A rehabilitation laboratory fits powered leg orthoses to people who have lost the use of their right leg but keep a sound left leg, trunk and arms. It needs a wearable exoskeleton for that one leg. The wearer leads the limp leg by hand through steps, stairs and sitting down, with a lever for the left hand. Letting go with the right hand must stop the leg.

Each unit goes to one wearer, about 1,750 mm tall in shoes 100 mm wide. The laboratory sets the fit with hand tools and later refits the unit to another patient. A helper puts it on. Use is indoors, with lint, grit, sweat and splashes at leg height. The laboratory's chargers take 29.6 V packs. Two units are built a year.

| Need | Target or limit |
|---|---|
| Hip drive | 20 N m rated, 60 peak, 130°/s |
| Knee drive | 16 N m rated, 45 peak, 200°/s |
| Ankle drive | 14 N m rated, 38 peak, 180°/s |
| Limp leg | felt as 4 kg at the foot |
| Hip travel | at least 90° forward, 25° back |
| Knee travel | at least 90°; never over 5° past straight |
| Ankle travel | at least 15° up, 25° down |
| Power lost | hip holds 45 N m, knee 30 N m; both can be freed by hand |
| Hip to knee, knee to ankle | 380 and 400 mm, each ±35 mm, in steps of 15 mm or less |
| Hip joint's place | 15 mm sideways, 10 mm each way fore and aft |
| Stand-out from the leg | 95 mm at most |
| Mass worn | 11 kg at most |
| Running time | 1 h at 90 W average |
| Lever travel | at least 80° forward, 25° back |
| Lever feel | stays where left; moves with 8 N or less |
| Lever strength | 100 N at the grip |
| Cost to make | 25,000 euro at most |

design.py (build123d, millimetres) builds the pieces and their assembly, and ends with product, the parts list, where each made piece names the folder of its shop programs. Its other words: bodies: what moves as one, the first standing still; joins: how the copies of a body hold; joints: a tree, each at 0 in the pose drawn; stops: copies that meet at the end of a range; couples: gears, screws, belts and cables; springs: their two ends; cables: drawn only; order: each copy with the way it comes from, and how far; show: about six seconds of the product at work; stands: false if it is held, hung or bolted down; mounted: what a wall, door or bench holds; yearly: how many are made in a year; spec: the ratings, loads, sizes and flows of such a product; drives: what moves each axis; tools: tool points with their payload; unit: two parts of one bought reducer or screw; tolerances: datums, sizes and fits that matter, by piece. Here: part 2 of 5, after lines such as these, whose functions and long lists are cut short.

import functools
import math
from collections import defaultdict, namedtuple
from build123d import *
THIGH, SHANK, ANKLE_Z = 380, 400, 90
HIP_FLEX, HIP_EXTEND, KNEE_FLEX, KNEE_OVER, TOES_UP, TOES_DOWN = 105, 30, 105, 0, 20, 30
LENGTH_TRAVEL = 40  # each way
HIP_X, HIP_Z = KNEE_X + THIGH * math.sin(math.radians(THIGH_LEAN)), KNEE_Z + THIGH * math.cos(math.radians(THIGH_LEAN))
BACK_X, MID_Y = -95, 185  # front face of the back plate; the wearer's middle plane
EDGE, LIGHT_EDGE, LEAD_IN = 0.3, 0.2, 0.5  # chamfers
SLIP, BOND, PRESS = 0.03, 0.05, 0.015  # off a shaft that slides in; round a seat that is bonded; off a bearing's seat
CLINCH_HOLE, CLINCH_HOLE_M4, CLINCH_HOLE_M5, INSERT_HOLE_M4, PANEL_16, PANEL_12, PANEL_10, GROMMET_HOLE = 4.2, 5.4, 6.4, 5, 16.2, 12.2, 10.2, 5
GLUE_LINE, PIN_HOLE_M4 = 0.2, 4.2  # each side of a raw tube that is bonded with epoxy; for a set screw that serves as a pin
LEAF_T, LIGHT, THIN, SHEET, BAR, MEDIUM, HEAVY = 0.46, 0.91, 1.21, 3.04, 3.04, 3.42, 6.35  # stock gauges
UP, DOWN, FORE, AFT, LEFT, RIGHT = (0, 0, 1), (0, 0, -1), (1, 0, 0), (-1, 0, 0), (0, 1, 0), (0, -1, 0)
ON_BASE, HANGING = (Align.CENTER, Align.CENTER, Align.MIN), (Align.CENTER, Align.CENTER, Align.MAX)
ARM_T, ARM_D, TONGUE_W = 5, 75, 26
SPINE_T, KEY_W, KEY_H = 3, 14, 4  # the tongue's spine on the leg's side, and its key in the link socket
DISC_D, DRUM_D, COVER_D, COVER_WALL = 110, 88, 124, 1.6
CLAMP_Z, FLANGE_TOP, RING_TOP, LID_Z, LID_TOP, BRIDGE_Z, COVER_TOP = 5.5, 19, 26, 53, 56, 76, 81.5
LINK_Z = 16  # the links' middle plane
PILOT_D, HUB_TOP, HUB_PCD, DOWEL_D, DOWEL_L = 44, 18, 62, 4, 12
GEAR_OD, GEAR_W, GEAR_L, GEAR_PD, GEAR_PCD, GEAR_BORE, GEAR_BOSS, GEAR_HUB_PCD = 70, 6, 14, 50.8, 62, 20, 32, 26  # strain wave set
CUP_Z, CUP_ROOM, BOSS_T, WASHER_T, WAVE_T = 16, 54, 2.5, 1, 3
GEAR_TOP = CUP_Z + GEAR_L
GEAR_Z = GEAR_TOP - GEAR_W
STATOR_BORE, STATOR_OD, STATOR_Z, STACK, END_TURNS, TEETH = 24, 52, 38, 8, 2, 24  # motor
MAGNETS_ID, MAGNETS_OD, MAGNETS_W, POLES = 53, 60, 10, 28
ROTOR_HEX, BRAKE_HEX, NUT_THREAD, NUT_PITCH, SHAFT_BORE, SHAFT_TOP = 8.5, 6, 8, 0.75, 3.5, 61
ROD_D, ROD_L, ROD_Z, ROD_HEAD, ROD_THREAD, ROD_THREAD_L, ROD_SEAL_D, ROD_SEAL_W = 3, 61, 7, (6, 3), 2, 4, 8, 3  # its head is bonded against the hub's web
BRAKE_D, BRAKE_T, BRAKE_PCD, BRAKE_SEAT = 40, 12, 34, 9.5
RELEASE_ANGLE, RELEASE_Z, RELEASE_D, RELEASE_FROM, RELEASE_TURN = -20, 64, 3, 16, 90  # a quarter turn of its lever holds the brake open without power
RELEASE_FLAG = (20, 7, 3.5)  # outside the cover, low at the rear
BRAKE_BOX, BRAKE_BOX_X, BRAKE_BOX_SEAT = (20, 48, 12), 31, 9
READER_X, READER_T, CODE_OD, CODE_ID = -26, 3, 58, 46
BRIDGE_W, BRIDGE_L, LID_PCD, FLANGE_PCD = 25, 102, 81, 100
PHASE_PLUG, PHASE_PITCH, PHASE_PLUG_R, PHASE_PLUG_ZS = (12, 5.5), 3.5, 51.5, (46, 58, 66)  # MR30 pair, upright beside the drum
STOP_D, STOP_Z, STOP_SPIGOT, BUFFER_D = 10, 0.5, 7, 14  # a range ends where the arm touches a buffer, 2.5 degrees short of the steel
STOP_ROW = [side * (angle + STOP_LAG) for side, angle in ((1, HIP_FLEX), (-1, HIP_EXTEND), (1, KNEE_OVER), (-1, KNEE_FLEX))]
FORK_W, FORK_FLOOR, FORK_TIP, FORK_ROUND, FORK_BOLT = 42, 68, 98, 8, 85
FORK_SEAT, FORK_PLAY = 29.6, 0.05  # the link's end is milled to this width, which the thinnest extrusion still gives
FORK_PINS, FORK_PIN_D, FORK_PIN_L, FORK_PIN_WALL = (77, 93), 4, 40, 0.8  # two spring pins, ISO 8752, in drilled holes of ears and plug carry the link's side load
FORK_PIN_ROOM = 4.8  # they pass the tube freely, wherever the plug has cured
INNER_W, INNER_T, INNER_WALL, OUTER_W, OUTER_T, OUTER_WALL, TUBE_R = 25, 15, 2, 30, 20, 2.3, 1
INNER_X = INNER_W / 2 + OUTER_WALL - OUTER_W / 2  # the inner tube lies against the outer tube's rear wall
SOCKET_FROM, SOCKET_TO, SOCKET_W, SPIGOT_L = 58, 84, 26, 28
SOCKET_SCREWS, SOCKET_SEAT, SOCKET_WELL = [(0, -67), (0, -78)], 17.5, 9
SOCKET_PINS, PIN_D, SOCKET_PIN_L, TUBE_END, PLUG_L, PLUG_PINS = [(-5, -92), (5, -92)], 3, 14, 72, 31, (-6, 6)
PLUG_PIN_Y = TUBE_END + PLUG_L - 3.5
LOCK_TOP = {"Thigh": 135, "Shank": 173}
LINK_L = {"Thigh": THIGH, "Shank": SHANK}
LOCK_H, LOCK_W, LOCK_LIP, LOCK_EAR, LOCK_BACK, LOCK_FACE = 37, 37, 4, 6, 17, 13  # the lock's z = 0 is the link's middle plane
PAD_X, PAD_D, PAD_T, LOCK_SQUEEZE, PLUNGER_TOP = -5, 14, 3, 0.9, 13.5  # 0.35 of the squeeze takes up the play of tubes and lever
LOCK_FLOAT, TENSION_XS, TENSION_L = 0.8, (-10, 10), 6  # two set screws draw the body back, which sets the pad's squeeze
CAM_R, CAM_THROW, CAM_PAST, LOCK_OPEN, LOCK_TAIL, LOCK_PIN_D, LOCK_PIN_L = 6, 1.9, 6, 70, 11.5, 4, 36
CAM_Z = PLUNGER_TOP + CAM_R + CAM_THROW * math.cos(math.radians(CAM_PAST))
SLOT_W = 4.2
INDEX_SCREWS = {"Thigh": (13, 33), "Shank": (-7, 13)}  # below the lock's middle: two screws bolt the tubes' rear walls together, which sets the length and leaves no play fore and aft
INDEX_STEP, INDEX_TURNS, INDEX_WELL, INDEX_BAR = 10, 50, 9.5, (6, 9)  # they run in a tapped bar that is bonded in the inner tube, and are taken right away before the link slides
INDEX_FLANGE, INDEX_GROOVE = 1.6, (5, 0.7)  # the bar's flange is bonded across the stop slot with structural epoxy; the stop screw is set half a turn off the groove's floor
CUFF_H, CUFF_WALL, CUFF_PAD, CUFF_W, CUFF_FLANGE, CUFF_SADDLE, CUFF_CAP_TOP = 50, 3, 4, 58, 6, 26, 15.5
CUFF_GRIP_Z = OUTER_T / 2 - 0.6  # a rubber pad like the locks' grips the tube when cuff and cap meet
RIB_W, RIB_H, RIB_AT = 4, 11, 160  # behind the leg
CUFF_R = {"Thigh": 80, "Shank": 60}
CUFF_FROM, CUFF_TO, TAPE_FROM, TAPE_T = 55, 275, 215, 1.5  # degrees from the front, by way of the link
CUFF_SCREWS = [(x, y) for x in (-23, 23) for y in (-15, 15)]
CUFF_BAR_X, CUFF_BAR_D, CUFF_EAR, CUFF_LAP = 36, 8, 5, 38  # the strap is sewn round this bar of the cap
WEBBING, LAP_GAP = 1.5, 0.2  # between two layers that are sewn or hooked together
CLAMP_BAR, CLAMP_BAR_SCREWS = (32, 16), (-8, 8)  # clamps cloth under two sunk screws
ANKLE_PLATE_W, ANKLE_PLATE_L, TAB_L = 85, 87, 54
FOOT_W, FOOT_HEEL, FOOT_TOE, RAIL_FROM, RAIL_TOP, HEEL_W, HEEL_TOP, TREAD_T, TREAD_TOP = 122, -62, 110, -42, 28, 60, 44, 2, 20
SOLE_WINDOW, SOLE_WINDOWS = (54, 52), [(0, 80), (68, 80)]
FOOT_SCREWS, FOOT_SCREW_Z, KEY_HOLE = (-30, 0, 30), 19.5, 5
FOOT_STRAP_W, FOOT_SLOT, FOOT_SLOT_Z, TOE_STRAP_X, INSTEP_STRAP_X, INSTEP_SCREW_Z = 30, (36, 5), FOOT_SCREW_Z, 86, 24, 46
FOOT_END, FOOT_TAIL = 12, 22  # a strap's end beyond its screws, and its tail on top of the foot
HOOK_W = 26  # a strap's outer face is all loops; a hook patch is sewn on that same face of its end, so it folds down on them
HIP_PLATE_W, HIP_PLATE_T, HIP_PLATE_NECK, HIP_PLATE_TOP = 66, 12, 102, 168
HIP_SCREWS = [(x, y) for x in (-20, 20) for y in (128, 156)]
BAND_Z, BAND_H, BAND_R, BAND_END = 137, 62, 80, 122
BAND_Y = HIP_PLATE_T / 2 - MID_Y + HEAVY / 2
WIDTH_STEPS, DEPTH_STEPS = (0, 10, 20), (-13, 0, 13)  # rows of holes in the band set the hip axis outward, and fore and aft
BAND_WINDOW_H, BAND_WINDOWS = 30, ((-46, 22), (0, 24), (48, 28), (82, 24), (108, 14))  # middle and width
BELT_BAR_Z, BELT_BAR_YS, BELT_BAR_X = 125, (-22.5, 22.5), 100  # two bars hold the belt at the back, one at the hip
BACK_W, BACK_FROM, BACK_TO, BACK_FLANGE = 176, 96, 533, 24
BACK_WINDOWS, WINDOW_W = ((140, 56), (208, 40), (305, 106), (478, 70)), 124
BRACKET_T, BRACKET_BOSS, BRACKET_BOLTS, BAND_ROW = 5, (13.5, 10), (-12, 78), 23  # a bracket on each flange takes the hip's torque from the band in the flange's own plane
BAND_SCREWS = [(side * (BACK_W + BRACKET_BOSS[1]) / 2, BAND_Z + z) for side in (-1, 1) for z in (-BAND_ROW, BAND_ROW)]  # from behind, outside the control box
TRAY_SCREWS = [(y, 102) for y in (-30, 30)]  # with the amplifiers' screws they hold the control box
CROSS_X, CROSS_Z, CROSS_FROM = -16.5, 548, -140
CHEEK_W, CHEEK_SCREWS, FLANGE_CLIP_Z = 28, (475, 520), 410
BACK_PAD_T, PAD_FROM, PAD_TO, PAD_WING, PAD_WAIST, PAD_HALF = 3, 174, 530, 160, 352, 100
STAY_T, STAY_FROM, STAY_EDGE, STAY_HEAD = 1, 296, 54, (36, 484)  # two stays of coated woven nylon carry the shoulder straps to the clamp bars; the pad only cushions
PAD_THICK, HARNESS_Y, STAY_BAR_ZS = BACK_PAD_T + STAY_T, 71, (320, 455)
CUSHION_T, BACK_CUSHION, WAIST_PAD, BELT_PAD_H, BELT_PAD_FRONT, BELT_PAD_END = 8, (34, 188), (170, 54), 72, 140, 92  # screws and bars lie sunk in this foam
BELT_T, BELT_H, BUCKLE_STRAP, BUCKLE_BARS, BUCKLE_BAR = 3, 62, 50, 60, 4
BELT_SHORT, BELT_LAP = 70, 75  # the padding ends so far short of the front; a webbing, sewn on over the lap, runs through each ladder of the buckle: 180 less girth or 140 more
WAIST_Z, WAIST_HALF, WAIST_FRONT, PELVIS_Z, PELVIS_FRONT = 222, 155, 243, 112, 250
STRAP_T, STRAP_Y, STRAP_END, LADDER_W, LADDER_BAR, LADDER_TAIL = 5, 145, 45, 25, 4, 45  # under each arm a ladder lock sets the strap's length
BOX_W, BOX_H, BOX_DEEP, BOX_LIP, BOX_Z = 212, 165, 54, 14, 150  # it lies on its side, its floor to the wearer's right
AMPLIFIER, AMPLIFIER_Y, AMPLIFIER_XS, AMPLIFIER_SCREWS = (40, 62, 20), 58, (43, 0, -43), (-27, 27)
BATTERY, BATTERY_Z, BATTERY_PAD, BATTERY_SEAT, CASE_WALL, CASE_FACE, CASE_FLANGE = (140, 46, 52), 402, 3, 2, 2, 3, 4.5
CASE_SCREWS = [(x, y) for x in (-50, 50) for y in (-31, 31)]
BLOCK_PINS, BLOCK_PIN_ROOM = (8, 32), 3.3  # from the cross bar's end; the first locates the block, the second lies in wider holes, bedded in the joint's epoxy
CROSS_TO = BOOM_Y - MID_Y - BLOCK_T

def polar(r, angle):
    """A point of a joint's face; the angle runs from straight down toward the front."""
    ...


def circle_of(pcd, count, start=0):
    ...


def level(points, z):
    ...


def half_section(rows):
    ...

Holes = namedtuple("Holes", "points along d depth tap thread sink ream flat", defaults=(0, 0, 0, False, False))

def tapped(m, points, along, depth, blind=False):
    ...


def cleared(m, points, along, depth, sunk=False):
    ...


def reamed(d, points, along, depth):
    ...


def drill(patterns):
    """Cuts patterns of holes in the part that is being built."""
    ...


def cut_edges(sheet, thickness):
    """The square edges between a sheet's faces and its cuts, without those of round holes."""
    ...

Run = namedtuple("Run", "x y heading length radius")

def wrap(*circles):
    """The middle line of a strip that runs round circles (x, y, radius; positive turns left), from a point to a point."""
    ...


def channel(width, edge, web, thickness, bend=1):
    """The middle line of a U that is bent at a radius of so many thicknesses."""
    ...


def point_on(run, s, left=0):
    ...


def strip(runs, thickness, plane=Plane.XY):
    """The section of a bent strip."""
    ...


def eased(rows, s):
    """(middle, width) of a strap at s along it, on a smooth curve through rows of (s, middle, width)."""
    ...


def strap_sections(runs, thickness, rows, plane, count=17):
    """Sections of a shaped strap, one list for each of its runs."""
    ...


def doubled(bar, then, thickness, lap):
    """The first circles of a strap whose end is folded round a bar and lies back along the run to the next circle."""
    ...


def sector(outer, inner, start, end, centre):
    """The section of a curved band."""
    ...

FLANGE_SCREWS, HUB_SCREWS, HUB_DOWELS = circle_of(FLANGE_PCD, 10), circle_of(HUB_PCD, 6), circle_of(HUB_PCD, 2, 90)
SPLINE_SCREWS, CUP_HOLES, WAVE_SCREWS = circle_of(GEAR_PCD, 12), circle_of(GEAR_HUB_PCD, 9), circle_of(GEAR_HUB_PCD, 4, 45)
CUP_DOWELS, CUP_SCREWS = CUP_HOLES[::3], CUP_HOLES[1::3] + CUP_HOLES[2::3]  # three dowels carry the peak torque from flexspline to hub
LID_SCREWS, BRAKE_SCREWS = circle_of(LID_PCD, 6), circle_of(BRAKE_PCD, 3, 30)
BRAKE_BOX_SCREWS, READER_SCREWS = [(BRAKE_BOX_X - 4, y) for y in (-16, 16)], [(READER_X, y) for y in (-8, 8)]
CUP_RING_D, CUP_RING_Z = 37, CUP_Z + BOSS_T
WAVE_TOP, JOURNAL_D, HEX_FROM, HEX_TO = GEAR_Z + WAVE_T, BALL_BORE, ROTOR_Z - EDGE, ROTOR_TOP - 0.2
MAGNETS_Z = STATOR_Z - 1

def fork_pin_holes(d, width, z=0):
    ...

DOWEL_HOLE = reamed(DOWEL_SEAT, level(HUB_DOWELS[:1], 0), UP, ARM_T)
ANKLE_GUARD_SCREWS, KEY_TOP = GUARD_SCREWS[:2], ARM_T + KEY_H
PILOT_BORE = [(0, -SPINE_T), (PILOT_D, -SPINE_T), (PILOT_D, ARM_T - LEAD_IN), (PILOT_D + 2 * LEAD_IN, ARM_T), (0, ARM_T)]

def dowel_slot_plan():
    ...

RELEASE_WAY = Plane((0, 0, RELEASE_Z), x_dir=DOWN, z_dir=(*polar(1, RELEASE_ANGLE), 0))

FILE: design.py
def make_flexspline():
    outer, wall, web = GEAR_PD - 0.4, 0.6, CUP_Z + 1
    with BuildPart() as cup:
        revolve(half_section([(GEAR_BORE, CUP_Z, EDGE), (GEAR_BOSS, CUP_Z), (GEAR_BOSS, web), (outer, web, 1.5), (outer, GEAR_TOP), (outer - 2 * wall, GEAR_TOP),
                              (outer - 2 * wall, web + wall, 1.2), (GEAR_BOSS, web + wall), (GEAR_BOSS, CUP_RING_Z), (GEAR_BORE, CUP_RING_Z, EDGE)]), Axis.Z)
        drill([cleared(4, level(CUP_SCREWS, CUP_Z), UP, BOSS_T), reamed(DOWEL_D + SLIP, level(CUP_DOWELS, CUP_Z), UP, BOSS_T)])
    return cup.part


def make_wave_generator():
    outer, race = GEAR_PD - 1.8, 42
    with BuildPart() as plug:
        revolve(half_section([(GEAR_BORE, GEAR_Z, EDGE), (outer, GEAR_Z, EDGE), (outer, GEAR_TOP - EDGE), (race + 3, GEAR_TOP - EDGE), (race + 3, WAVE_TOP), (race - 3, WAVE_TOP),
                              (race - 3, GEAR_TOP - EDGE), (GEAR_BOSS + 2, GEAR_TOP - EDGE), (GEAR_BOSS + 2, WAVE_TOP), (GEAR_BORE, WAVE_TOP, EDGE)]), Axis.Z)
        with Locations(*level(circle_of(race, 23), WAVE_TOP)):  # the balls of its thin bearing
            Cylinder(1.8, 2, align=ON_BASE)
        drill([cleared(3, level(WAVE_SCREWS, GEAR_Z), UP, WAVE_T)])
    return plug.part


def make_motor_stator():
    with BuildPart() as stator:
        revolve(half_section([(STATOR_BORE, STATOR_Z, EDGE), (STATOR_OD, STATOR_Z), (STATOR_OD, STATOR_Z + STACK), (STATOR_BORE, STATOR_Z + STACK, EDGE)]), Axis.Z)
        with Locations((0, 0, STATOR_Z)):
            with PolarLocations(STATOR_OD / 2, TEETH, 180 / TEETH):  # slot mouths
                Box(3, 1.4, STACK, align=ON_BASE, mode=Mode.SUBTRACT)
    return stator.part


def make_motor_windings():
    with BuildPart() as windings:
        with BuildSketch(Plane.XY.offset(STATOR_Z - END_TURNS), Plane.XY.offset(STATOR_Z + STACK)):
            with PolarLocations(STATOR_OD / 2 - 5.5, TEETH):
                Trapezoid(5.6, 7.5, 83, rotation=90)
            Circle(STATOR_OD / 2 - 8)
            Circle(STATOR_OD / 2 - 10, mode=Mode.SUBTRACT)
        extrude(amount=END_TURNS)
    return windings.part


def make_hall_board():
    with BuildPart() as board:
        with BuildSketch(Plane.XY.offset(STATOR_Z - END_TURNS)):
            Circle(STATOR_OD / 2)
            Circle(STATOR_BORE / 2 + 3, mode=Mode.SUBTRACT)
        extrude(amount=-0.8)
    return board.part


def make_magnet_ring():
    with BuildPart() as ring:
        revolve(half_section([(MAGNETS_ID, MAGNETS_Z), (MAGNETS_OD, MAGNETS_Z, EDGE), (MAGNETS_OD, MAGNETS_Z + MAGNETS_W, EDGE), (MAGNETS_ID, MAGNETS_Z + MAGNETS_W)]), Axis.Z)
        with Locations((0, 0, MAGNETS_Z)):
            with PolarLocations(MAGNETS_ID / 2, POLES):  # between the magnets
                Box(3.6, 1, MAGNETS_W, align=ON_BASE, mode=Mode.SUBTRACT)
    return ring.part


def make_brake_body():
    with BuildPart() as body:
        revolve(half_section([(16, 0), (BRAKE_D, 0), (BRAKE_D, 1.5), (16, 1.5)]), Axis.Z)  # friction flange
        revolve(half_section([(12, 4.1), (BRAKE_D, 4.1), (BRAKE_D, BRAKE_T, LEAD_IN), (12, BRAKE_T)]), Axis.Z)  # armature and coil
        with Locations(*level(BRAKE_SCREWS, 1)):
            Cylinder(2.5, 4, align=ON_BASE)
        drill([cleared(2.5, level(BRAKE_SCREWS, 0), UP, BRAKE_T), Holes(level(BRAKE_SCREWS, BRAKE_SEAT), UP, 5, BRAKE_T),
               Holes([(*polar(RELEASE_FROM, RELEASE_ANGLE), RELEASE_Z - LID_TOP)], RELEASE_WAY.z_dir, RELEASE_D + 0.1, BRAKE_D / 2)])
    return body.part


def make_brake_release():
    """The spindle of the brake's release cam, which rests in either position, and its flag; z runs outward from the joint's axis."""
    length, width, thickness = RELEASE_FLAG
    with BuildPart() as release:
        with BuildSketch(Plane.XY.offset(RELEASE_FROM + 0.1)):
            Circle(RELEASE_D / 2)
        extrude(amount=COVER_D / 2 + 1 - RELEASE_FROM)
        with BuildSketch(Plane.XY.offset(COVER_D / 2 + 1)):
            SlotArc(Edge.make_line((0, 0), (length - width, 0)), width)
        extrude(amount=thickness)
    return release.part


def make_brake_disc():
    with BuildPart() as disc:
        with BuildSketch(Plane.XY.offset(1.6)):
            Circle(14)
            RegularPolygon((BRAKE_HEX + SLIP) / 2, 6, major_radius=False, mode=Mode.SUBTRACT)
        extrude(amount=2.4)
    return disc.part


def make_brake_controller():
    with BuildPart() as box:
        with BuildSketch():
            with Locations((BRAKE_BOX_X, 0)):
                RectangleRounded(*BRAKE_BOX[:2], 1.5)
        extrude(amount=BRAKE_BOX[2])
        drill([cleared(3, level(BRAKE_BOX_SCREWS, 0), UP, BRAKE_BOX[2]), Holes(level(BRAKE_BOX_SCREWS, BRAKE_BOX_SEAT), UP, 6, BRAKE_BOX[2])])
    return box.part


def make_encoder_reader():
    with BuildPart() as reader:
        with BuildSketch():
            with Locations((READER_X, 0)):
                RectangleRounded(10, 23, 2)
        extrude(amount=READER_T)
        with Locations((READER_X, 0, 0)):
            Cylinder(3.9, 2.5, align=HANGING)
        drill([cleared(2.5, level(READER_SCREWS, 0), UP, READER_T)])
    return reader.part


def make_phase_connector(plug):
    """The motor's socket, or the cable's plug above it."""
    low, seam, high = PHASE_PLUG_ZS
    with BuildPart() as half:
        with BuildSketch(Plane.XY.offset(seam)):
            RectangleRounded(*PHASE_PLUG, 1)
        extrude(amount=(high if plug else low) - seam)
        with BuildSketch(Plane.XY.offset(seam)):
            RectangleRounded(*(size - 1.6 - 0.1 * plug for size in PHASE_PLUG), 0.8)
        extrude(amount=-5, mode=Mode.ADD if plug else Mode.SUBTRACT)
    return half.part


def make_sensor_rod():
    shoulder = ROD_L - ROD_THREAD_L
    head, height = ROD_HEAD
    return make_turned((0, -height), (head, -height, EDGE), (head, 0), (ROD_D, 0), (ROD_D, shoulder, 0.1), (ROD_THREAD, shoulder), (ROD_THREAD, ROD_L, 0.2), (0, ROD_L))


def make_rod_seal():
    return make_turned((ROD_D + 0.6, 0), (ROD_SEAL_D, 0), (ROD_SEAL_D, ROD_SEAL_W, EDGE), (ROD_D + 1.6, ROD_SEAL_W), (ROD_D - 0.5, 1.2), (ROD_D - 0.5, 0.8))


# ================================================================ links
SPIGOT = (INNER_W - 2 * (INNER_WALL + GLUE_LINE), INNER_T - 2 * (INNER_WALL + GLUE_LINE))
SOCKET_FOOT, SOCKET_TOP = ARM_T + 0.2, RING_TOP - 0.5  # it sits on the key, whose flanks carry the joint's torque
SOCKET_HOLES = [cleared(5, level(SOCKET_SCREWS, KEY_TOP), UP, SOCKET_TOP - KEY_TOP), reamed(PIN_D - SLIP, [(INNER_X + x, y, LINK_Z + SPIGOT[1] / 2) for x, y in SOCKET_PINS], DOWN, SPIGOT[1])]
SOCKET_WELLS = [Holes(level(SOCKET_SCREWS, SOCKET_TOP), DOWN, SOCKET_WELL, SOCKET_TOP - SOCKET_SEAT, flat=True)]


def make_link_socket():
    with BuildPart() as socket:
        with BuildSketch(Plane.XZ.offset(SOCKET_FROM)):
            with Locations((0, (SOCKET_TOP + SOCKET_FOOT) / 2)):
                RectangleRounded(SOCKET_W, SOCKET_TOP - SOCKET_FOOT, 1)
            Rectangle(KEY_W, 2 * KEY_TOP, mode=Mode.SUBTRACT)
        extrude(amount=SOCKET_TO - SOCKET_FROM)
        with BuildSketch(Plane.XZ.offset(SOCKET_TO)):
            with Locations((INNER_X, LINK_Z)):
                RectangleRounded(*SPIGOT, 1)
        extrude(amount=SPIGOT_L)
        chamfer(socket.faces().sort_by(Axis.Y)[0].edges(), LEAD_IN)
        drill(SOCKET_HOLES + SOCKET_WELLS)
    return socket.part


INNER_PINS = [reamed(PIN_D + SLIP, level(SOCKET_PINS, INNER_T / 2), DOWN, INNER_T)]


def inner_tube_end(link):
    return LINK_L[link] - LENGTH_TRAVEL - TUBE_END - PLUG_L - 1


def lock_middle(link):
    return LOCK_TOP[link] + LOCK_H / 2


INDEX_REACH = LENGTH_TRAVEL + (INDEX_SCREWS["Shank"][1] - INDEX_SCREWS["Shank"][0]) // 2
INDEX_ROW = range(-INDEX_REACH, INDEX_REACH + 1, INDEX_STEP)
INDEX_BAR_HOLES = [tapped(4, [(0, y, 0) for y in INDEX_ROW], FORE, INDEX_BAR[0])]


def index_middle(link):
    return lock_middle(link) + sum(INDEX_SCREWS[link]) / 2


def index_holes(link):
    return [cleared(4, [(-INNER_W / 2, y - index_middle(link), 0) for y in INDEX_ROW], FORE, INNER_WALL)]


INDEX_BAR_END, INDEX_FLANGE_END = INDEX_REACH + 6, index_middle("Thigh") - SOCKET_TO - SPIGOT_L - 1
INDEX_BAR_Z, INDEX_GROOVE_X = -SPIGOT[1] / 2, INNER_W / 2 - INNER_WALL - INNER_X


def make_index_bar():
    """Its flange shuts the inner tube's slot, so that the link carries the cuff's twist as a closed section."""
    with BuildPart() as bar:
        for section, end in ((INDEX_BAR, INDEX_BAR_END), ((SPIGOT[0], INDEX_FLANGE), INDEX_FLANGE_END)):
            with BuildSketch(Plane.XZ.offset(INDEX_BAR_END)):
                with Locations((0, INDEX_BAR_Z)):
                    Rectangle(*section, align=Align.MIN)
            extrude(amount=-INDEX_BAR_END - end)
        with BuildSketch(Plane.XZ):
            with Locations((INDEX_GROOVE_X, INDEX_BAR_Z)):
                Rectangle(*INDEX_GROOVE, align=(Align.CENTER, Align.MIN))
        extrude(amount=INDEX_FLANGE_END, both=True, mode=Mode.SUBTRACT)
        drill(INDEX_BAR_HOLES)
    return bar.part


def make_inner_tube(link):
    with BuildPart() as tube:
        with BuildSketch(Plane.XZ.offset(SOCKET_TO)):
            RectangleRounded(INNER_W, INNER_T, TUBE_R)
            Rectangle(INNER_W - 2 * INNER_WALL, INNER_T - 2 * INNER_WALL, mode=Mode.SUBTRACT)
        extrude(amount=inner_tube_end(link) - SOCKET_TO)
        with BuildSketch():  # the stop screw runs in this slot
            with Locations((-INNER_X, -lock_middle(link))):
                SlotOverall(2 * LENGTH_TRAVEL + 4, SLOT_W, rotation=90)
        extrude(amount=-INNER_T, mode=Mode.SUBTRACT)
        drill(INNER_PINS + index_holes(link))
    return tube.part


def make_thigh_inner_tube():
    return make_inner_tube("Thigh")


def make_shank_inner_tube():
    return make_inner_tube("Shank")


def outer_tube_holes(link):
    """In the frame of the joint below, as the tube stands in its fork."""
    lock = LINK_L[link] - lock_middle(link)
    return [cleared(5, [(FORK_SEAT / 2, FORK_BOLT, 0)], AFT, FORK_SEAT), fork_pin_holes(FORK_PIN_ROOM, FORK_SEAT), reamed(PIN_D + SLIP, [(x, PLUG_PIN_Y, OUTER_T / 2) for x in PLUG_PINS], DOWN, OUTER_T),
            Holes([(PAD_X, lock, OUTER_T / 2)], DOWN, PAD_D + 0.5, OUTER_WALL), Holes([(0, lock, -OUTER_T / 2)], UP, PIN_HOLE_M4, OUTER_WALL),
            cleared(4, [(-OUTER_W / 2, lock - below, 0) for below in INDEX_SCREWS[link]], FORE, OUTER_WALL)]


FLATS_TO = FORK_TIP + 1


def outer_tube_end(link):
    return LINK_L[link] - LOCK_TOP[link] - LOCK_LIP


def make_outer_tube(link):
    with BuildPart() as tube:
        with BuildSketch(Plane.XZ.offset(-TUBE_END)):
            RectangleRounded(OUTER_W, OUTER_T, TUBE_R)
            Rectangle(OUTER_W - 2 * OUTER_WALL, OUTER_T - 2 * OUTER_WALL, mode=Mode.SUBTRACT)
        extrude(amount=TUBE_END - outer_tube_end(link))
        with BuildSketch(Plane.XZ.offset(-TUBE_END)):  # the flats that the fork takes
            Rectangle(FORK_W, OUTER_T)
            Rectangle(FORK_SEAT, OUTER_T, mode=Mode.SUBTRACT)
        extrude(amount=TUBE_END - FLATS_TO, mode=Mode.SUBTRACT)
        drill(outer_tube_holes(link))
    return tube.part


def make_thigh_outer_tube():
    return make_outer_tube("Thigh")


def make_shank_outer_tube():
    return make_outer_tube("Shank")


PLUG_HOLES = [tapped(5, [(INNER_W / 2, FORK_BOLT, 0)], AFT, INNER_W), fork_pin_holes(FORK_PIN_D, INNER_W)]
PLUG_PIN_HOLES = [reamed(PIN_D - SLIP, [(x, PLUG_PIN_Y, INNER_T / 2) for x in PLUG_PINS], DOWN, INNER_T)]


def make_tube_plug():
    with BuildPart() as plug:
        with BuildSketch(Plane.XZ.offset(-TUBE_END)):
            RectangleRounded(INNER_W, INNER_T, TUBE_R)
        extrude(amount=-PLUG_L)
        drill(PLUG_HOLES + PLUG_PIN_HOLES)
    return plug.part


LOCK_PIN_HOLE = [reamed(LOCK_PIN_D - SLIP, [(PAD_X, LOCK_H / 2, CAM_Z)], RIGHT, LOCK_H)]
LOCK_INSERTS = [(x, 0, -LOCK_BACK) for x in (0, *TENSION_XS)]


def make_lock_body():
    with BuildPart() as body:
        with BuildSketch(Plane.XZ):
            with Locations((0, (LOCK_FACE - LOCK_BACK) / 2)):
                RectangleRounded(LOCK_W, LOCK_FACE + LOCK_BACK, 3)
        extrude(amount=LOCK_H / 2, both=True)
        for y in (-LOCK_H / 2, LOCK_H / 2 - LOCK_EAR):
            with BuildSketch(Plane.XZ.offset(y)) as ear:
                Polygon((-LOCK_W / 2 + 1, LOCK_FACE - 3), (LOCK_W / 2 - 1, LOCK_FACE - 3), (LOCK_W / 2 - 1, LOCK_FACE + 3), (PAD_X + 4, CAM_Z + 5.5), (PAD_X - 8, CAM_Z + 5.5), align=None)
                fillet(ear.vertices().filter_by(lambda v: v.Y > LOCK_FACE), 4)
            extrude(amount=LOCK_EAR)
        with Locations((0, -LOCK_LIP, 0)):
            Box(OUTER_W + 0.6, LOCK_H, OUTER_T + 2 * LOCK_FLOAT, mode=Mode.SUBTRACT)
        Box(INNER_W + 1, LOCK_H, INNER_T + 1 + 2 * LOCK_FLOAT, mode=Mode.SUBTRACT)
        upper, lower = INDEX_SCREWS["Shank"]
        with BuildSketch(Plane.YZ.offset(-LOCK_W / 2)):  # room for the index screws' heads
            with Locations((-upper, 0)):
                Circle(INDEX_WELL / 2)
            SlotArc(Edge.make_line((-lower, 0), (-LOCK_H, 0)), INDEX_WELL)
        extrude(amount=4, mode=Mode.SUBTRACT)
        drill([Holes([(PAD_X, 0, LOCK_FACE)], DOWN, PAD_D + 0.5, 4), Holes(LOCK_INSERTS, UP, INSERT_HOLE_M4, LOCK_BACK - OUTER_T / 2), *LOCK_PIN_HOLE])
    return body.part


def make_lock_lever():
    """An eccentric that closes a little past its dead centre; its tail stops it open."""
    lift = CAM_Z - LOCK_FACE
    slant = math.asin(lift / LOCK_TAIL) - math.radians(LOCK_OPEN)
    tail = (-LOCK_TAIL * math.cos(slant), -LOCK_TAIL * math.sin(slant))
    reach = LOCK_W / 2 - PAD_X
    with BuildPart() as lever:
        with BuildSketch(Plane.XZ) as side:
            Polygon(tail, (-4, -3), (4, -1), (reach - 10, -1), (reach - 8, -lift), (reach - 4, -lift), (reach - 3, -lift + 1), (reach + 2, -lift + 1), (reach + 2, -lift - 7),
                    (reach + 6, -lift - 7), (reach + 6, tail[1]), align=None)
            fillet(side.vertices().group_by(Axis.X)[-1].sort_by(Axis.Y)[-1], 9)
            fillet(side.vertices().group_by(Axis.Y)[0], 1.5)
            with Locations(polar(CAM_THROW, -CAM_PAST)):
                Circle(CAM_R)
            Circle(LOCK_PIN_D / 2 + 0.15, mode=Mode.SUBTRACT)
        extrude(amount=LOCK_H / 2 - LOCK_EAR - EDGE, both=True)
    return lever.part


PLUNGER_Z = INNER_T / 2 - LOCK_SQUEEZE + PAD_T
PLUNGER = [(0, PLUNGER_Z), (PAD_D, PLUNGER_Z, EDGE), (PAD_D, PLUNGER_TOP, EDGE), (0, PLUNGER_TOP)]


def make_lock_plunger():
    with BuildPart() as plunger:
        revolve(half_section(PLUNGER), Axis.Z)
    return plunger.part


def make_lock_pad():
    with BuildPart() as pad:
        Cylinder(PAD_D / 2 - 0.5, PAD_T, align=ON_BASE)
    return pad.part


def cuff_centre(link):
    return 0, -OUTER_T / 2 - 1.5 - CUFF_R[link]


def make_cuff(link):
    r, centre = CUFF_R[link], Vector(cuff_centre(link))
    root, crest, tip = (-CUFF_W / 2, 0), centre + polar(r + RIB_H, RIB_AT + 90), centre + polar(r - 1, TAPE_FROM + 90)
    with BuildPart() as cuff:
        extrude(strip(*sector(r, r - CUFF_WALL, CUFF_FROM, CUFF_TO, cuff_centre(link)), Plane.XZ), CUFF_H / 2, both=True)
        with BuildSketch(Plane.XZ.offset(-CUFF_H / 2), Plane.XZ.offset(CUFF_H / 2 - RIB_W)):  # a rib along each edge
            with BuildLine():
                ThreePointArc(root, crest, tip)
                Polyline(tip, centre + (root[0], 0), root)
            make_face()
            with Locations(centre):
                Circle(r - CUFF_WALL / 2, mode=Mode.SUBTRACT)
        extrude(amount=RIB_W)
        with BuildSketch(Plane.XZ):  # saddle
            Rectangle(CUFF_W, CUFF_SADDLE, align=(Align.CENTER, Align.MAX))
            with Locations(cuff_centre(link)):
                Circle(r - CUFF_WALL / 2, mode=Mode.SUBTRACT)
            Rectangle(OUTER_W + 0.4, OUTER_T, mode=Mode.SUBTRACT)
        extrude(amount=CUFF_H / 2, both=True)
        drill([Holes(level(CUFF_SCREWS, 0), DOWN, INSERT_HOLE_M4, 10)])
    return cuff.part


def make_thigh_cuff():
    return make_cuff("Thigh")


def make_shank_cuff():
    return make_cuff("Shank")


CUFF_BAR = (CUFF_BAR_X, CUFF_BAR_D / 2)


def make_cuff_cap():
    ears = CUFF_H / 2 + CUFF_EAR
    with BuildPart() as cap:
        with BuildSketch(Plane.XZ) as hat:
            Rectangle(CUFF_W, CUFF_FLANGE, align=(Align.CENTER, Align.MIN))
            Rectangle(OUTER_W + 6, CUFF_CAP_TOP, align=(Align.CENTER, Align.MIN))
            fillet(hat.vertices().group_by(Axis.Y)[-1], 3)
            Rectangle(OUTER_W + 0.4, OUTER_T + 0.6, mode=Mode.SUBTRACT)
        extrude(amount=CUFF_H / 2, both=True)
        with BuildSketch(Plane.XZ.offset(-ears), Plane.XZ.offset(ears - 2 * CUFF_EAR)):
            with Locations((FORK_W / 2 + 1, 0)):
                Rectangle(CUFF_BAR_X - FORK_W / 2 - 1, CUFF_BAR_D, align=(Align.MIN, Align.MIN))
            with Locations(CUFF_BAR):
                Circle(CUFF_BAR_D / 2)
        extrude(amount=2 * CUFF_EAR)
        with Locations((CUFF_W / 2, 0, 0)):  # room for the strap
            Box(CUFF_W, CUFF_H + 1, CUFF_CAP_TOP, align=(Align.MIN, Align.CENTER, Align.MIN), mode=Mode.SUBTRACT)
        with BuildSketch(Plane.XZ):
            with Locations(CUFF_BAR):
                Circle(CUFF_BAR_D / 2)
        extrude(amount=ears, both=True)
        drill([cleared(4, level(CUFF_SCREWS, CUFF_FLANGE), DOWN, CUFF_FLANGE), Holes([(0, 0, CUFF_GRIP_Z)], UP, PAD_D + 1, PAD_T)])
    return cap.part


def cuff_pad_line(link):
    r = CUFF_R[link] - CUFF_WALL
    return sector(r, r - CUFF_PAD, CUFF_FROM + 2, CUFF_TO - 2, cuff_centre(link))[0]


def make_cuff_pad(link):
    with BuildPart() as pad:
        extrude(strip(cuff_pad_line(link), CUFF_PAD, Plane.XZ), CUFF_H / 2, both=True)
    return pad.part


def make_thigh_pad():
    return make_cuff_pad("Thigh")


def make_shank_pad():
    return make_cuff_pad("Shank")


def make_hook_tape(link):
    r = CUFF_R[link]
    with BuildPart() as tape:
        extrude(strip(*sector(r + TAPE_T, r, TAPE_FROM, CUFF_TO, cuff_centre(link)), Plane.XZ), CUFF_H / 2, both=True)
    return tape.part


def cuff_strap_line(link):
    """Sewn round the cap's bar; it runs round the front of the leg and closes on the hook tape."""
    r, (x, z) = CUFF_R[link] + TAPE_T + WEBBING / 2, cuff_centre(link)
    end = math.radians(TAPE_FROM + 4)
    tip = (x + r * math.cos(end) + 3 * math.sin(end), z + r * math.sin(end) - 3 * math.cos(end), 0)
    return wrap(*doubled((*CUFF_BAR, -(CUFF_BAR_D + WEBBING) / 2), (x, z, -r), WEBBING, CUFF_LAP), tip)


def make_cuff_strap(link):
    with BuildPart() as strap:
        extrude(strip(cuff_strap_line(link), WEBBING, Plane.XZ), CUFF_H / 2, both=True)
    return strap.part


def make_thigh_strap():
    return make_cuff_strap("Thigh")


def make_shank_strap():
    return make_cuff_strap("Shank")


CLAMP_BAR_HOLES = [cleared(4, [(x, 0, MEDIUM) for x in CLAMP_BAR_SCREWS], DOWN, MEDIUM, sunk=True)]


def make_clamp_bar():
    with BuildPart() as bar:
        with BuildSketch():
            RectangleRounded(*CLAMP_BAR, 3)
        extrude(amount=MEDIUM)
        drill(CLAMP_BAR_HOLES)
    return bar.part

# ================================================================ foot
TOE_SCREWS, INSTEP_SCREWS = [(TOE_STRAP_X + x, -WEBBING, FOOT_SCREW_Z) for x in CLAMP_BAR_SCREWS], [(INSTEP_STRAP_X + x, 0, INSTEP_SCREW_Z) for x in CLAMP_BAR_SCREWS]
ANKLE_PLATE_HOLES = [cleared(4, level(HUB_SCREWS, 0), UP, ARM_T, sunk=True), DOWEL_HOLE, tapped(3, level(ANKLE_GUARD_SCREWS, 0), UP, ARM_T),
                     tapped(4, [(x, z - ANKLE_Z, 0) for x, _, z in INSTEP_SCREWS] + [(x, FOOT_SCREW_Z - ANKLE_Z, 0) for x in FOOT_SCREWS], UP, ARM_T)]
TAB_REAR, TAB_FRONT = (polar(FLANGE_PCD / 2, abs(hole) + travel)[0] - BUFFER_D / 2 for hole, travel in ((STOP_ROW[3], TOES_UP), (STOP_ROW[0], TOES_DOWN)))


def ankle_plate_plan():
    with BuildSketch() as plan:
        with Locations((-TAB_REAR, 0)):  # this tab's flanks meet the buffers at the ends of the ankle's range
            Rectangle(TAB_REAR + TAB_FRONT, 2 * TAB_L, align=(Align.MIN, Align.MIN))
        Circle(TAB_L, mode=Mode.INTERSECT)
        Circle(ANKLE_PLATE_W / 2)
        Rectangle(ANKLE_PLATE_W, ANKLE_PLATE_L, align=(Align.CENTER, Align.MAX))
        fillet(plan.vertices().filter_by(lambda v: 1 < v.Y < ANKLE_PLATE_W / 2), 5)
        fillet(plan.vertices().filter_by(lambda v: Vector(v).length > TAB_L - 0.1), 3)
    return plan.sketch


def make_ankle_plate():
    with BuildPart() as plate:
        extrude(ankle_plate_plan(), ARM_T)
        revolve(half_section(PILOT_BORE), Axis.Z, mode=Mode.SUBTRACT)
        extrude(dowel_slot_plan(), ARM_T, mode=Mode.SUBTRACT)
        drill(ANKLE_PLATE_HOLES)
    return plate.part


FOOT_BEND = 1.75 * MEDIUM  # radius of the middle line
SOLE_Z = TREAD_T + MEDIUM / 2
RAILS_LINE = wrap((MEDIUM / 2, RAIL_TOP, 0), (MEDIUM / 2 + FOOT_BEND, SOLE_Z + FOOT_BEND, FOOT_BEND), (FOOT_W - MEDIUM / 2 - FOOT_BEND, SOLE_Z + FOOT_BEND, FOOT_BEND), (FOOT_W - MEDIUM / 2, RAIL_TOP, 0))
HEEL_LINE = wrap((FOOT_HEEL, HEEL_TOP, 0), (FOOT_HEEL + FOOT_BEND, SOLE_Z + FOOT_BEND, FOOT_BEND), (RAIL_FROM, SOLE_Z, 0))
TREAD_OFF = (MEDIUM + TREAD_T) / 2
TREAD_LINE = wrap((FOOT_HEEL - TREAD_OFF, TREAD_TOP, 0), (FOOT_HEEL + FOOT_BEND, SOLE_Z + FOOT_BEND, FOOT_BEND + TREAD_OFF), (RAIL_FROM + 2, TREAD_T / 2, 0))
FOOT_HOLES = [cleared(4, [(x, MEDIUM, FOOT_SCREW_Z) for x in FOOT_SCREWS], RIGHT, MEDIUM, sunk=True),
              tapped(4, [(x, 0, z) for x, _, z in TOE_SCREWS], LEFT, MEDIUM)]  # no head or tip stands out beside the shoe


def make_foot_plate():
    with BuildPart() as plate:
        extrude(strip(RAILS_LINE, MEDIUM, Plane.YZ.offset(RAIL_FROM)), FOOT_TOE - RAIL_FROM, dir=FORE)
        fillet(plate.edges().filter_by(Axis.Y).group_by(Axis.Z)[-1], 4)
        extrude(strip(HEEL_LINE, MEDIUM, Plane.XZ.offset(-FOOT_W / 2)), HEEL_W / 2, both=True)
        fillet(plate.edges().filter_by(Axis.X).group_by(Axis.Z)[-1], 12)
        with BuildSketch(Plane.XZ.offset(-FOOT_W)):  # the straps' slots, and holes for the key
            with Locations((TOE_STRAP_X, FOOT_SLOT_Z), (INSTEP_STRAP_X, FOOT_SLOT_Z)):
                SlotOverall(*FOOT_SLOT)
            with Locations(*[(x, FOOT_SCREW_Z) for x in FOOT_SCREWS[:2]]):
                Circle(KEY_HOLE / 2)
        extrude(amount=MEDIUM, mode=Mode.SUBTRACT)
        with BuildSketch(Plane.XY.offset(TREAD_T)):
            with Locations(*SOLE_WINDOWS):
                RectangleRounded(*SOLE_WINDOW, 12)
        extrude(amount=MEDIUM, mode=Mode.SUBTRACT)
        drill(FOOT_HOLES)
    return plate.part


def make_tread():
    with BuildPart() as tread:
        with BuildSketch():
            with Locations(((RAIL_FROM + FOOT_TOE) / 2, FOOT_W / 2)):
                RectangleRounded(FOOT_TOE - RAIL_FROM - 2, FOOT_W - 2 * FOOT_BEND - MEDIUM - 2, 6)
        extrude(amount=TREAD_T)
        extrude(strip(TREAD_LINE, TREAD_T, Plane.XZ.offset(-FOOT_W / 2)), HEEL_W / 2, both=True)  # round the heel, which strikes first
    return tread.part


LOOP_R, LOOP_Z, FOOT_LAP = (MEDIUM + WEBBING) / 2, FOOT_SLOT_Z + FOOT_SLOT[1] / 2, WEBBING + TAPE_T + LAP_GAP  # round the far rail's top bar
FAR_RAIL = FOOT_W - MEDIUM / 2


def foot_strap(screws, reach, flare, r, z):
    """From under its clamp bar over the shoe, outward through the far rail, and 80 mm or more back on itself."""
    x, y, clamp = (Vector(screws[0]) + screws[1]) / 2 + (0, WEBBING / 2, 0)
    far = FAR_RAIL - LOOP_R - r
    runs = wrap((y, clamp - FOOT_END, 0), (y + r, z, -r), (far, z, -r), (FAR_RAIL, LOOP_Z, LOOP_R), (FAR_RAIL + LOOP_R - r, RAIL_TOP, r), (far, z, r + FOOT_LAP), (far - FOOT_TAIL, z + r + FOOT_LAP, 0))
    crest, loop = (sum(run.length for run in runs[:k]) + runs[k].length / 2 for k in (2, 5))
    rows = [(0, x, FOOT_STRAP_W), (2 * FOOT_END, x, FOOT_STRAP_W), (crest, x + reach, FOOT_STRAP_W + flare), (loop - 12, x, FOOT_STRAP_W), (loop + 12, x, FOOT_STRAP_W), (2 * loop - crest, x + reach, FOOT_STRAP_W)]
    return runs, WEBBING, rows, Plane.YZ


TOE_STRAP, INSTEP_STRAP = foot_strap(TOE_SCREWS, reach=32, flare=4, r=42, z=40), foot_strap(INSTEP_SCREWS, reach=52, flare=6, r=46, z=68)


def make_foot_strap(shape, screws):
    with BuildPart() as strap:
        for sections in strap_sections(*shape):
            loft(sections)
        drill([cleared(4, screws, LEFT, WEBBING)])
    return strap.part


def make_toe_strap():
    return make_foot_strap(TOE_STRAP, TOE_SCREWS)


def make_instep_strap():
    return make_foot_strap(INSTEP_STRAP, INSTEP_SCREWS)


def hook_patch(strap):
    """Lines the strap's last bend and its tail, between the two layers."""
    (*before, bend, tail), _, rows, plane = strap
    start, inward = sum(run.length for run in before), FOOT_LAP / 2
    arc = Run(*point_on(bend, 0, inward), bend.heading, bend.length * (1 - inward / bend.radius), bend.radius - inward)
    stations = [*((arc.length * k / 4, start + bend.length * k / 4) for k in range(5)), (arc.length + tail.length, start + bend.length + tail.length)]
    return [arc, Run(*point_on(tail, 0, inward), *tail[2:])], TAPE_T, [(s, eased(rows, on_strap)[0], HOOK_W) for s, on_strap in stations], plane


def make_hook_patch(strap):
    with BuildPart() as patch:
        for sections in strap_sections(*hook_patch(strap)):
            loft(sections)
    return patch.part


def make_toe_hook_patch():
    return make_hook_patch(TOE_STRAP)


def make_instep_hook_patch():
    return make_hook_patch(INSTEP_STRAP)


# ================================================================ back frame and harness
HIP_PLATE_HOLES = [tapped(5, level(HIP_SCREWS, HIP_PLATE_T / 2), DOWN, HIP_PLATE_T)]
HIP_POCKETS = [Holes(level([(0, y) for y in (120, 151)], -HIP_PLATE_T / 2), UP, 28, HIP_PLATE_T - 3, flat=True)]
HIP_TONGUE_HOLES = [tapped(5, [(FORK_SEAT / 2, FORK_BOLT, 0)], AFT, FORK_SEAT), fork_pin_holes(FORK_PIN_D, FORK_SEAT)]


def hip_plate_plan():
    with BuildSketch() as plan:
        with Locations((0, (HIP_PLATE_NECK + HIP_PLATE_TOP) / 2)):
            RectangleRounded(HIP_PLATE_W, HIP_PLATE_TOP - HIP_PLATE_NECK, 4)
        with Locations((0, TUBE_END)):
            Rectangle(FORK_SEAT, HIP_PLATE_TOP - TUBE_END - 1, align=(Align.CENTER, Align.MIN))
        fillet(plan.vertices().filter_by(lambda v: abs(abs(v.X) - FORK_SEAT / 2) < 0.1 and v.Y < HIP_PLATE_NECK + 1), 3.5)
    return plan.sketch


def make_hip_plate():
    with BuildPart() as plate:
        extrude(hip_plate_plan(), HIP_PLATE_T / 2, both=True)
        drill(HIP_PLATE_HOLES + HIP_POCKETS + HIP_TONGUE_HOLES)
    return plate.part


HIP_ON_BACK = HIP_X - BACK_X
BAND_CENTRE = (HEAVY / 2 + BAND_R, BAND_Y + BAND_R)
BELT_BARS = [*(Plane((HEAVY, y, BELT_BAR_Z), x_dir=UP, z_dir=FORE) for y in BELT_BAR_YS), Plane((BELT_BAR_X, BAND_Y + HEAVY / 2, BELT_BAR_Z), x_dir=UP, z_dir=LEFT)]  # on the band's inner face


def bar_screws(bar, lift=0):
    return [tuple(bar.from_local_coords((x, 0, lift))) for x in CLAMP_BAR_SCREWS]


BAND_HOLES = [cleared(5, [(HIP_ON_BACK + x + shift, BAND_Y + HEAVY / 2, z) for x, z in HIP_SCREWS for shift in DEPTH_STEPS], RIGHT, HEAVY, sunk=True),
              tapped(5, [(0, y + shift, z) for y, z in BAND_SCREWS for shift in WIDTH_STEPS], FORE, HEAVY), *(tapped(4, bar_screws(bar), tuple(-bar.z_dir), HEAVY) for bar in BELT_BARS)]
BAND_LINE = wrap((HIP_ON_BACK + HIP_PLATE_W / 2 + 10, BAND_Y, 0), (*BAND_CENTRE, -BAND_R), (HEAVY / 2, BAND_END, 0))


def make_pelvic_band(brushed=True):
    with BuildPart() as band:
        extrude(strip(BAND_LINE, HEAVY, Plane.XY.offset(BAND_Z)), BAND_H / 2, both=True)
        fillet(band.edges().filter_by(Axis.X).group_by(Axis.Y)[-1] + band.edges().filter_by(Axis.Y).group_by(Axis.X)[-1], 4)
        with BuildSketch(Plane.YZ):
            for y, width in BAND_WINDOWS:
                with Locations((y, BAND_Z)):
                    RectangleRounded(width, BAND_WINDOW_H, 6)
        extrude(amount=HEAVY, mode=Mode.SUBTRACT)
        if brushed:
            chamfer(cut_edges(band.part, HEAVY), EDGE)
        drill(BAND_HOLES)
    return band.part


BRACKET_TOP, BRACKET_X = BRACKET_BOLTS[1] + 8, -CROSS_X


def band_bracket_plan(side):
    """x runs from the band to the flange's edge, y up from the band's middle; side -1 is the right one."""
    corners = [(0, -BAND_H / 2), (BACK_FLANGE, -BAND_H / 2), (BACK_FLANGE, BRACKET_TOP), (2 * BRACKET_X - BACK_FLANGE, BRACKET_TOP), (0, BAND_H / 2)]
    with BuildSketch() as plan:
        Polygon(*[(side * x, y) for x, y in corners][::side], align=None)
        fillet(plan.vertices().group_by(Axis.Y)[-1], 5)
    return plan.sketch


def bracket_bolt_holes(side):
    return [cleared(5, [(side * BRACKET_X, y, BRACKET_T) for y in BRACKET_BOLTS], DOWN, BRACKET_T)]


def bracket_screw_holes(side):
    return [cleared(5, [(0, y, BRACKET_BOSS[1] / 2) for y in (-BAND_ROW, BAND_ROW)], (side, 0, 0), BACK_FLANGE)]


def make_band_bracket(side):
    with BuildPart() as bracket:
        extrude(band_bracket_plan(side), BRACKET_T)
        with BuildSketch():
            with Locations(*[(side * BACK_FLANGE / 2, k * (BAND_H - BRACKET_BOSS[0]) / 2) for k in (-1, 1)]):
                Rectangle(BACK_FLANGE, BRACKET_BOSS[0])
        extrude(amount=BRACKET_BOSS[1])
        drill(bracket_bolt_holes(side) + bracket_screw_holes(side))
    return bracket.part


def make_right_band_bracket():
    return make_band_bracket(-1)


def make_left_band_bracket():
    with BuildPart() as bracket:
        add(make_right_band_bracket())
        mirror(about=Plane.YZ, mode=Mode.REPLACE)
    return bracket.part


STAY_BARS = [Plane((PAD_THICK, y, z), x_dir=UP, z_dir=FORE) for y in (-HARNESS_Y, HARNESS_Y) for z in STAY_BAR_ZS]
WAIST_BARS = [Plane((BACK_PAD_T + BELT_T, y, WAIST_Z), x_dir=UP, z_dir=FORE) for y in (-HARNESS_Y, HARNESS_Y)]
STAY_SCREWS, WAIST_SCREWS = ([(y, z) for bar in bars for _, y, z in bar_screws(bar)] for bars in (STAY_BARS, WAIST_BARS))
AMPLIFIER_HOLES = [(AMPLIFIER_Y + y, BOX_H / 2 - x) for x in AMPLIFIER_XS for y in AMPLIFIER_SCREWS]
BACK_NUTS = [(0, z - BOX_H / 2, BOX_Z + y) for y, z in AMPLIFIER_HOLES] + [(0, y, BATTERY_Z + z) for y, z in CASE_SCREWS] + [(0, y, z) for y, z in TRAY_SCREWS]
PAD_NUTS, CLIP_NUT = [(-SHEET, y, z) for y, z in STAY_SCREWS + WAIST_SCREWS], [(CROSS_X, SHEET - BACK_W / 2, FLANGE_CLIP_Z)]
BACK_LINE = channel(BACK_W - SHEET, -BACK_FLANGE, -SHEET / 2, SHEET, bend=3)


def make_back_plate(brushed=True):
    with BuildPart() as plate:
        extrude(strip(BACK_LINE, SHEET, Plane.XY.offset(BACK_FROM)), BACK_TO - BACK_FROM, dir=UP)
        fillet(plate.edges().filter_by(Axis.Y).group_by(Axis.X)[0], 5)
        with BuildSketch(Plane.YZ):
            for z, height in BACK_WINDOWS:
                with Locations((0, z)):
                    RectangleRounded(WINDOW_W, height, 16)
        extrude(amount=-SHEET, mode=Mode.SUBTRACT)
        if brushed:
            chamfer(cut_edges(plate.part, SHEET), EDGE)
        drill([Holes([(CROSS_X, BACK_W / 2, BAND_Z + z) for z in BRACKET_BOLTS], RIGHT, CLINCH_HOLE_M5, BACK_W), Holes(BACK_NUTS, AFT, CLINCH_HOLE, SHEET), Holes(PAD_NUTS, FORE, CLINCH_HOLE_M4, SHEET),
               cleared(5, [(CROSS_X, BACK_W / 2, z) for z in CHEEK_SCREWS], RIGHT, BACK_W), Holes(CLIP_NUT, RIGHT, CLINCH_HOLE_M4, SHEET)])
    return plate.part


CHEEK_PIN_HOLE = [reamed(PIN_D - SLIP, [(-CHEEK_W / 2, 0, HEAVY / 2)], FORE, CHEEK_W)]
CHEEK_PINS = [side * (BACK_W + HEAVY) / 2 for side in (-1, 1)]
CROSS_HOLES = [reamed(PIN_D, [(-INNER_T / 2, y, 0) for y in (*CHEEK_PINS, CROSS_TO - BLOCK_PINS[0])], FORE, INNER_T),
               Holes([(-INNER_T / 2, CROSS_TO - BLOCK_PINS[1], 0)], FORE, BLOCK_PIN_ROOM, INNER_T)]


def make_cheek():
    """Bolted on a flange of the back plate; the cross bar is pinned and bedded in its window, which carries the twist."""
    top, bottom = (CHEEK_W - INNER_T + INNER_W) / 2, CHEEK_SCREWS[0] - CROSS_Z - 8
    with BuildPart() as cheek:
        with BuildSketch():
            with Locations((0, (top + bottom) / 2)):
                RectangleRounded(CHEEK_W, top - bottom, 6)
            RectangleRounded(INNER_T + 2 * GLUE_LINE, INNER_W + 2 * GLUE_LINE, TUBE_R + GLUE_LINE, mode=Mode.SUBTRACT)
            with Locations((0, sum(CHEEK_SCREWS) / 2 - CROSS_Z)):
                SlotOverall(28, 14, rotation=90, mode=Mode.SUBTRACT)
        extrude(amount=HEAVY)
        drill([cleared(5, [(0, z - CROSS_Z, 0) for z in CHEEK_SCREWS], UP, HEAVY), *CHEEK_PIN_HOLE])
    return cheek.part


def make_cross_bar():
    with BuildPart() as bar:
        with BuildSketch(Plane.XZ.offset(-CROSS_FROM)):
            RectangleRounded(INNER_T, INNER_W, TUBE_R)
            Rectangle(INNER_T - 2 * INNER_WALL, INNER_W - 2 * INNER_WALL, mode=Mode.SUBTRACT)
        extrude(amount=CROSS_FROM - CROSS_TO)
        drill(CROSS_HOLES)
    return bar.part


PAD_SIDE = [(PAD_WING, STAY_FROM), (PAD_WING, PAD_WAIST), (PAD_HALF - 10, PAD_WAIST + 50), (PAD_HALF, PAD_TO)]


def make_back_pad():
    side = [(PAD_HALF - 10, PAD_FROM), (PAD_HALF - 10, STAY_FROM - 30), *PAD_SIDE]
    with BuildPart() as pad:  # spacer fabric
        with BuildSketch(Plane.YZ) as shape:
            Polygon(*side, *[(-y, z) for y, z in side[::-1]], align=None)
            fillet(shape.vertices(), 12)
            with Locations((0, 385)):
                RectangleRounded(2 * STAY_EDGE, 190, 36, mode=Mode.SUBTRACT)
        extrude(amount=BACK_PAD_T)
        drill([cleared(4, [(0, y, z) for y, z in STAY_SCREWS + WAIST_SCREWS], FORE, BACK_PAD_T), Holes(BACK_NUTS[:len(AMPLIFIER_HOLES)], FORE, 8, BACK_PAD_T)])
    return pad.part


def make_harness_stay():
    """The shoulder strap is sewn on its head and the strap's webbing on its wing; two clamp bars hold it to the back plate."""
    y, z = STAY_HEAD
    with BuildPart() as stay:
        with BuildSketch(Plane.YZ) as shape:
            Polygon(*PAD_SIDE, (y, PAD_TO), (y, z), (STAY_EDGE, z + y - STAY_EDGE), (STAY_EDGE, STAY_FROM), align=None)
            fillet(shape.vertices(), 12)
        extrude(amount=STAY_T)
        drill([cleared(4, [(0, y, z) for y, z in STAY_SCREWS if y > 0], FORE, STAY_T)])
    return stay.part


CUSHION_Z, BAR_WINDOW = sum(STAY_BAR_ZS) / 2, [size + 2 for size in CLAMP_BAR]


def make_cushion(size, bars):
    with BuildPart() as cushion:
        with BuildSketch():
            RectangleRounded(*size, 10)
            with Locations(*bars):
                RectangleRounded(*BAR_WINDOW[::-1], 4, mode=Mode.SUBTRACT)
        extrude(amount=CUSHION_T)
    return cushion.part


def make_back_cushion():
    return make_cushion(BACK_CUSHION, [(0, z - CUSHION_Z) for z in STAY_BAR_ZS])


def make_waist_pad():
    return make_cushion(WAIST_PAD, [(y, 0) for y in (-HARNESS_Y, HARNESS_Y)])


Belt = namedtuple("Belt", "back half front rear_r front_r")
PELVIC_BELT = Belt(HEAVY + BELT_T / 2, -BAND_Y - (HEAVY + BELT_T) / 2, PELVIS_FRONT, BAND_R - (HEAVY + BELT_T) / 2, 106)  # it lies in the band
WAIST_BELT = Belt(BACK_PAD_T + BELT_T / 2, WAIST_HALF, WAIST_FRONT, 70, 94)
BUCKLE_LOOP, WEBBING_OFF, TAIL_OFF = (BUCKLE_BAR + WEBBING) / 2, (BELT_T + WEBBING + LAP_GAP) / 2, WEBBING + LAP_GAP
NIP_R, NIP_L = 2 * WEBBING, 7
NIP = (TAIL_OFF + NIP_R - BUCKLE_LOOP, BUCKLE_BARS / 2 + 3 * BUCKLE_LOOP)  # from the buckle's middle: the pull presses the tail against this bar


def front_bend(belt, short, off=0):
    """The left front bend, so far outside the belt's middle line, and a strip's end on it, so far short of the front."""
    x, y, r, angle = belt.front - belt.front_r, belt.half - belt.front_r, belt.front_r + off, short / belt.front_r
    reach = math.hypot(r, 3)
    return (x + reach * math.cos(angle), y + reach * math.sin(angle), 0), (x, y, -r)


def belt_line(belt):
    left = [(belt.back + belt.rear_r, belt.half - belt.rear_r, -belt.rear_r), *front_bend(belt, BELT_SHORT)[::-1]]
    return wrap(*[(x, -y, r) for x, y, r in left[::-1]], *left)


def make_belt(belt, z, bars):
    """The padded part, round the wearer's back and sides."""
    with BuildPart() as padding:
        extrude(strip(belt_line(belt), BELT_T), BELT_H / 2, both=True)
        drill([cleared(4, [(x, y, height - z) for x, y, height in bar_screws(bar, -BELT_T)], tuple(bar.z_dir), BELT_T) for bar in bars])
    return padding.part


def make_pelvic_belt():
    return make_belt(PELVIC_BELT, PELVIS_Z, [bar.offset(BELT_T) for bar in BELT_BARS])


def make_waist_belt():
    return make_belt(WAIST_BELT, WAIST_Z, WAIST_BARS)


def buckle_x(belt):
    return belt.front + WEBBING_OFF + BUCKLE_LOOP


def belt_webbing_line(belt):
    """From its lap on the belt round the buckle's bar, under the nip, and back along itself as a tail."""
    tip, (x, y, r) = front_bend(belt, BELT_SHORT, WEBBING_OFF + TAIL_OFF)
    return wrap(*front_bend(belt, BELT_SHORT + BELT_LAP, WEBBING_OFF), (buckle_x(belt), BUCKLE_BARS / 2, BUCKLE_LOOP), (buckle_x(belt) + NIP[0], NIP[1], -NIP_R), (x, y, -r), tip)


def make_belt_webbing(belt):
    with BuildPart() as webbing:
        extrude(strip(belt_webbing_line(belt), WEBBING), BUCKLE_STRAP / 2, both=True)
    return webbing.part


def make_pelvic_webbing():
    return make_belt_webbing(PELVIC_BELT)


def make_waist_webbing():
    return make_belt_webbing(WAIST_BELT)


BELT_PAD_OFF = (HEAVY + CUSHION_T) / 2 + BELT_T
BELT_PAD_LINE = wrap((BELT_PAD_FRONT, BAND_Y + BELT_PAD_OFF, 0), (*BAND_CENTRE, BELT_PAD_OFF - BAND_R), (HEAVY / 2 + BELT_PAD_OFF, BELT_PAD_END, 0))


def make_belt_pad():
    """Lines the belt over the band's whole height."""
    with BuildPart() as pad:
        extrude(strip(BELT_PAD_LINE, CUSHION_T, Plane.XY.offset(BAND_Z - 1)), BELT_PAD_H / 2, both=True)
        for bar in BELT_BARS:
            with BuildSketch(bar):
                RectangleRounded(*BAR_WINDOW, 4)
            extrude(amount=BELT_T + CUSHION_T, mode=Mode.SUBTRACT)
    return pad.part


STRAP_X, WEBBING_X = PAD_THICK + STRAP_T / 2, PAD_THICK + WEBBING / 2
CHEST, RIBS = (98, 458, -108), (WEBBING_X + 45, 322, -45)
UNDER_ARM = wrap(CHEST, RIBS)[0]
SHOULDER_LINE = wrap((STRAP_X, 485, 0), (STRAP_X + 55, 526, -55), CHEST, (*point_on(UNDER_ARM, STRAP_END), 0))
SHOULDER_ROWS = [(0, 66, 56), (40, 68, 58), (160, 88, 64), (305, 112, 66), (410, 141, 44), (445, STRAP_Y, 32), (470, STRAP_Y, 32)]
LADDER_LOOP = (LADDER_BAR + WEBBING) / 2
LADDER_AT = point_on(UNDER_ARM, STRAP_END + 9, LADDER_LOOP)
WEBBING_LINE = wrap(*doubled((*LADDER_AT, LADDER_LOOP), RIBS, WEBBING, LADDER_TAIL), (WEBBING_X, PAD_WAIST - 2, 0))


def shoulder_strap(side):
    return SHOULDER_LINE, STRAP_T, [(s, side * middle, width) for s, middle, width in SHOULDER_ROWS], Plane.XZ


def make_right_shoulder_strap():
    with BuildPart() as strap:
        for sections in strap_sections(*shoulder_strap(1)):
            loft(sections)
    return strap.part


def make_left_shoulder_strap():
    with BuildPart() as strap:
        add(make_right_shoulder_strap())
        mirror(about=Plane.XZ, mode=Mode.REPLACE)
    return strap.part


def make_shoulder_webbing():
    with BuildPart() as webbing:
        extrude(strip(WEBBING_LINE, WEBBING, Plane.XZ), LADDER_W / 2, both=True)
    return webbing.part


def make_ladder_lock():
    """Its tab is sewn on the padded strap; the webbing turns round the bar at the origin and is nipped under the far end."""
    with BuildPart() as lock:
        with BuildSketch(Plane.XY.offset(STRAP_T / 2 - LADDER_LOOP)):
            with Locations((-4, 0)):
                RectangleRounded(46, LADDER_W + 7, 4)
            with Locations((1.5, 0)):
                Rectangle(17, LADDER_W + 1, mode=Mode.SUBTRACT)
        extrude(amount=3.5)
        Cylinder(LADDER_BAR / 2, LADDER_W + 4, rotation=(90, 0, 0))
    return lock.part
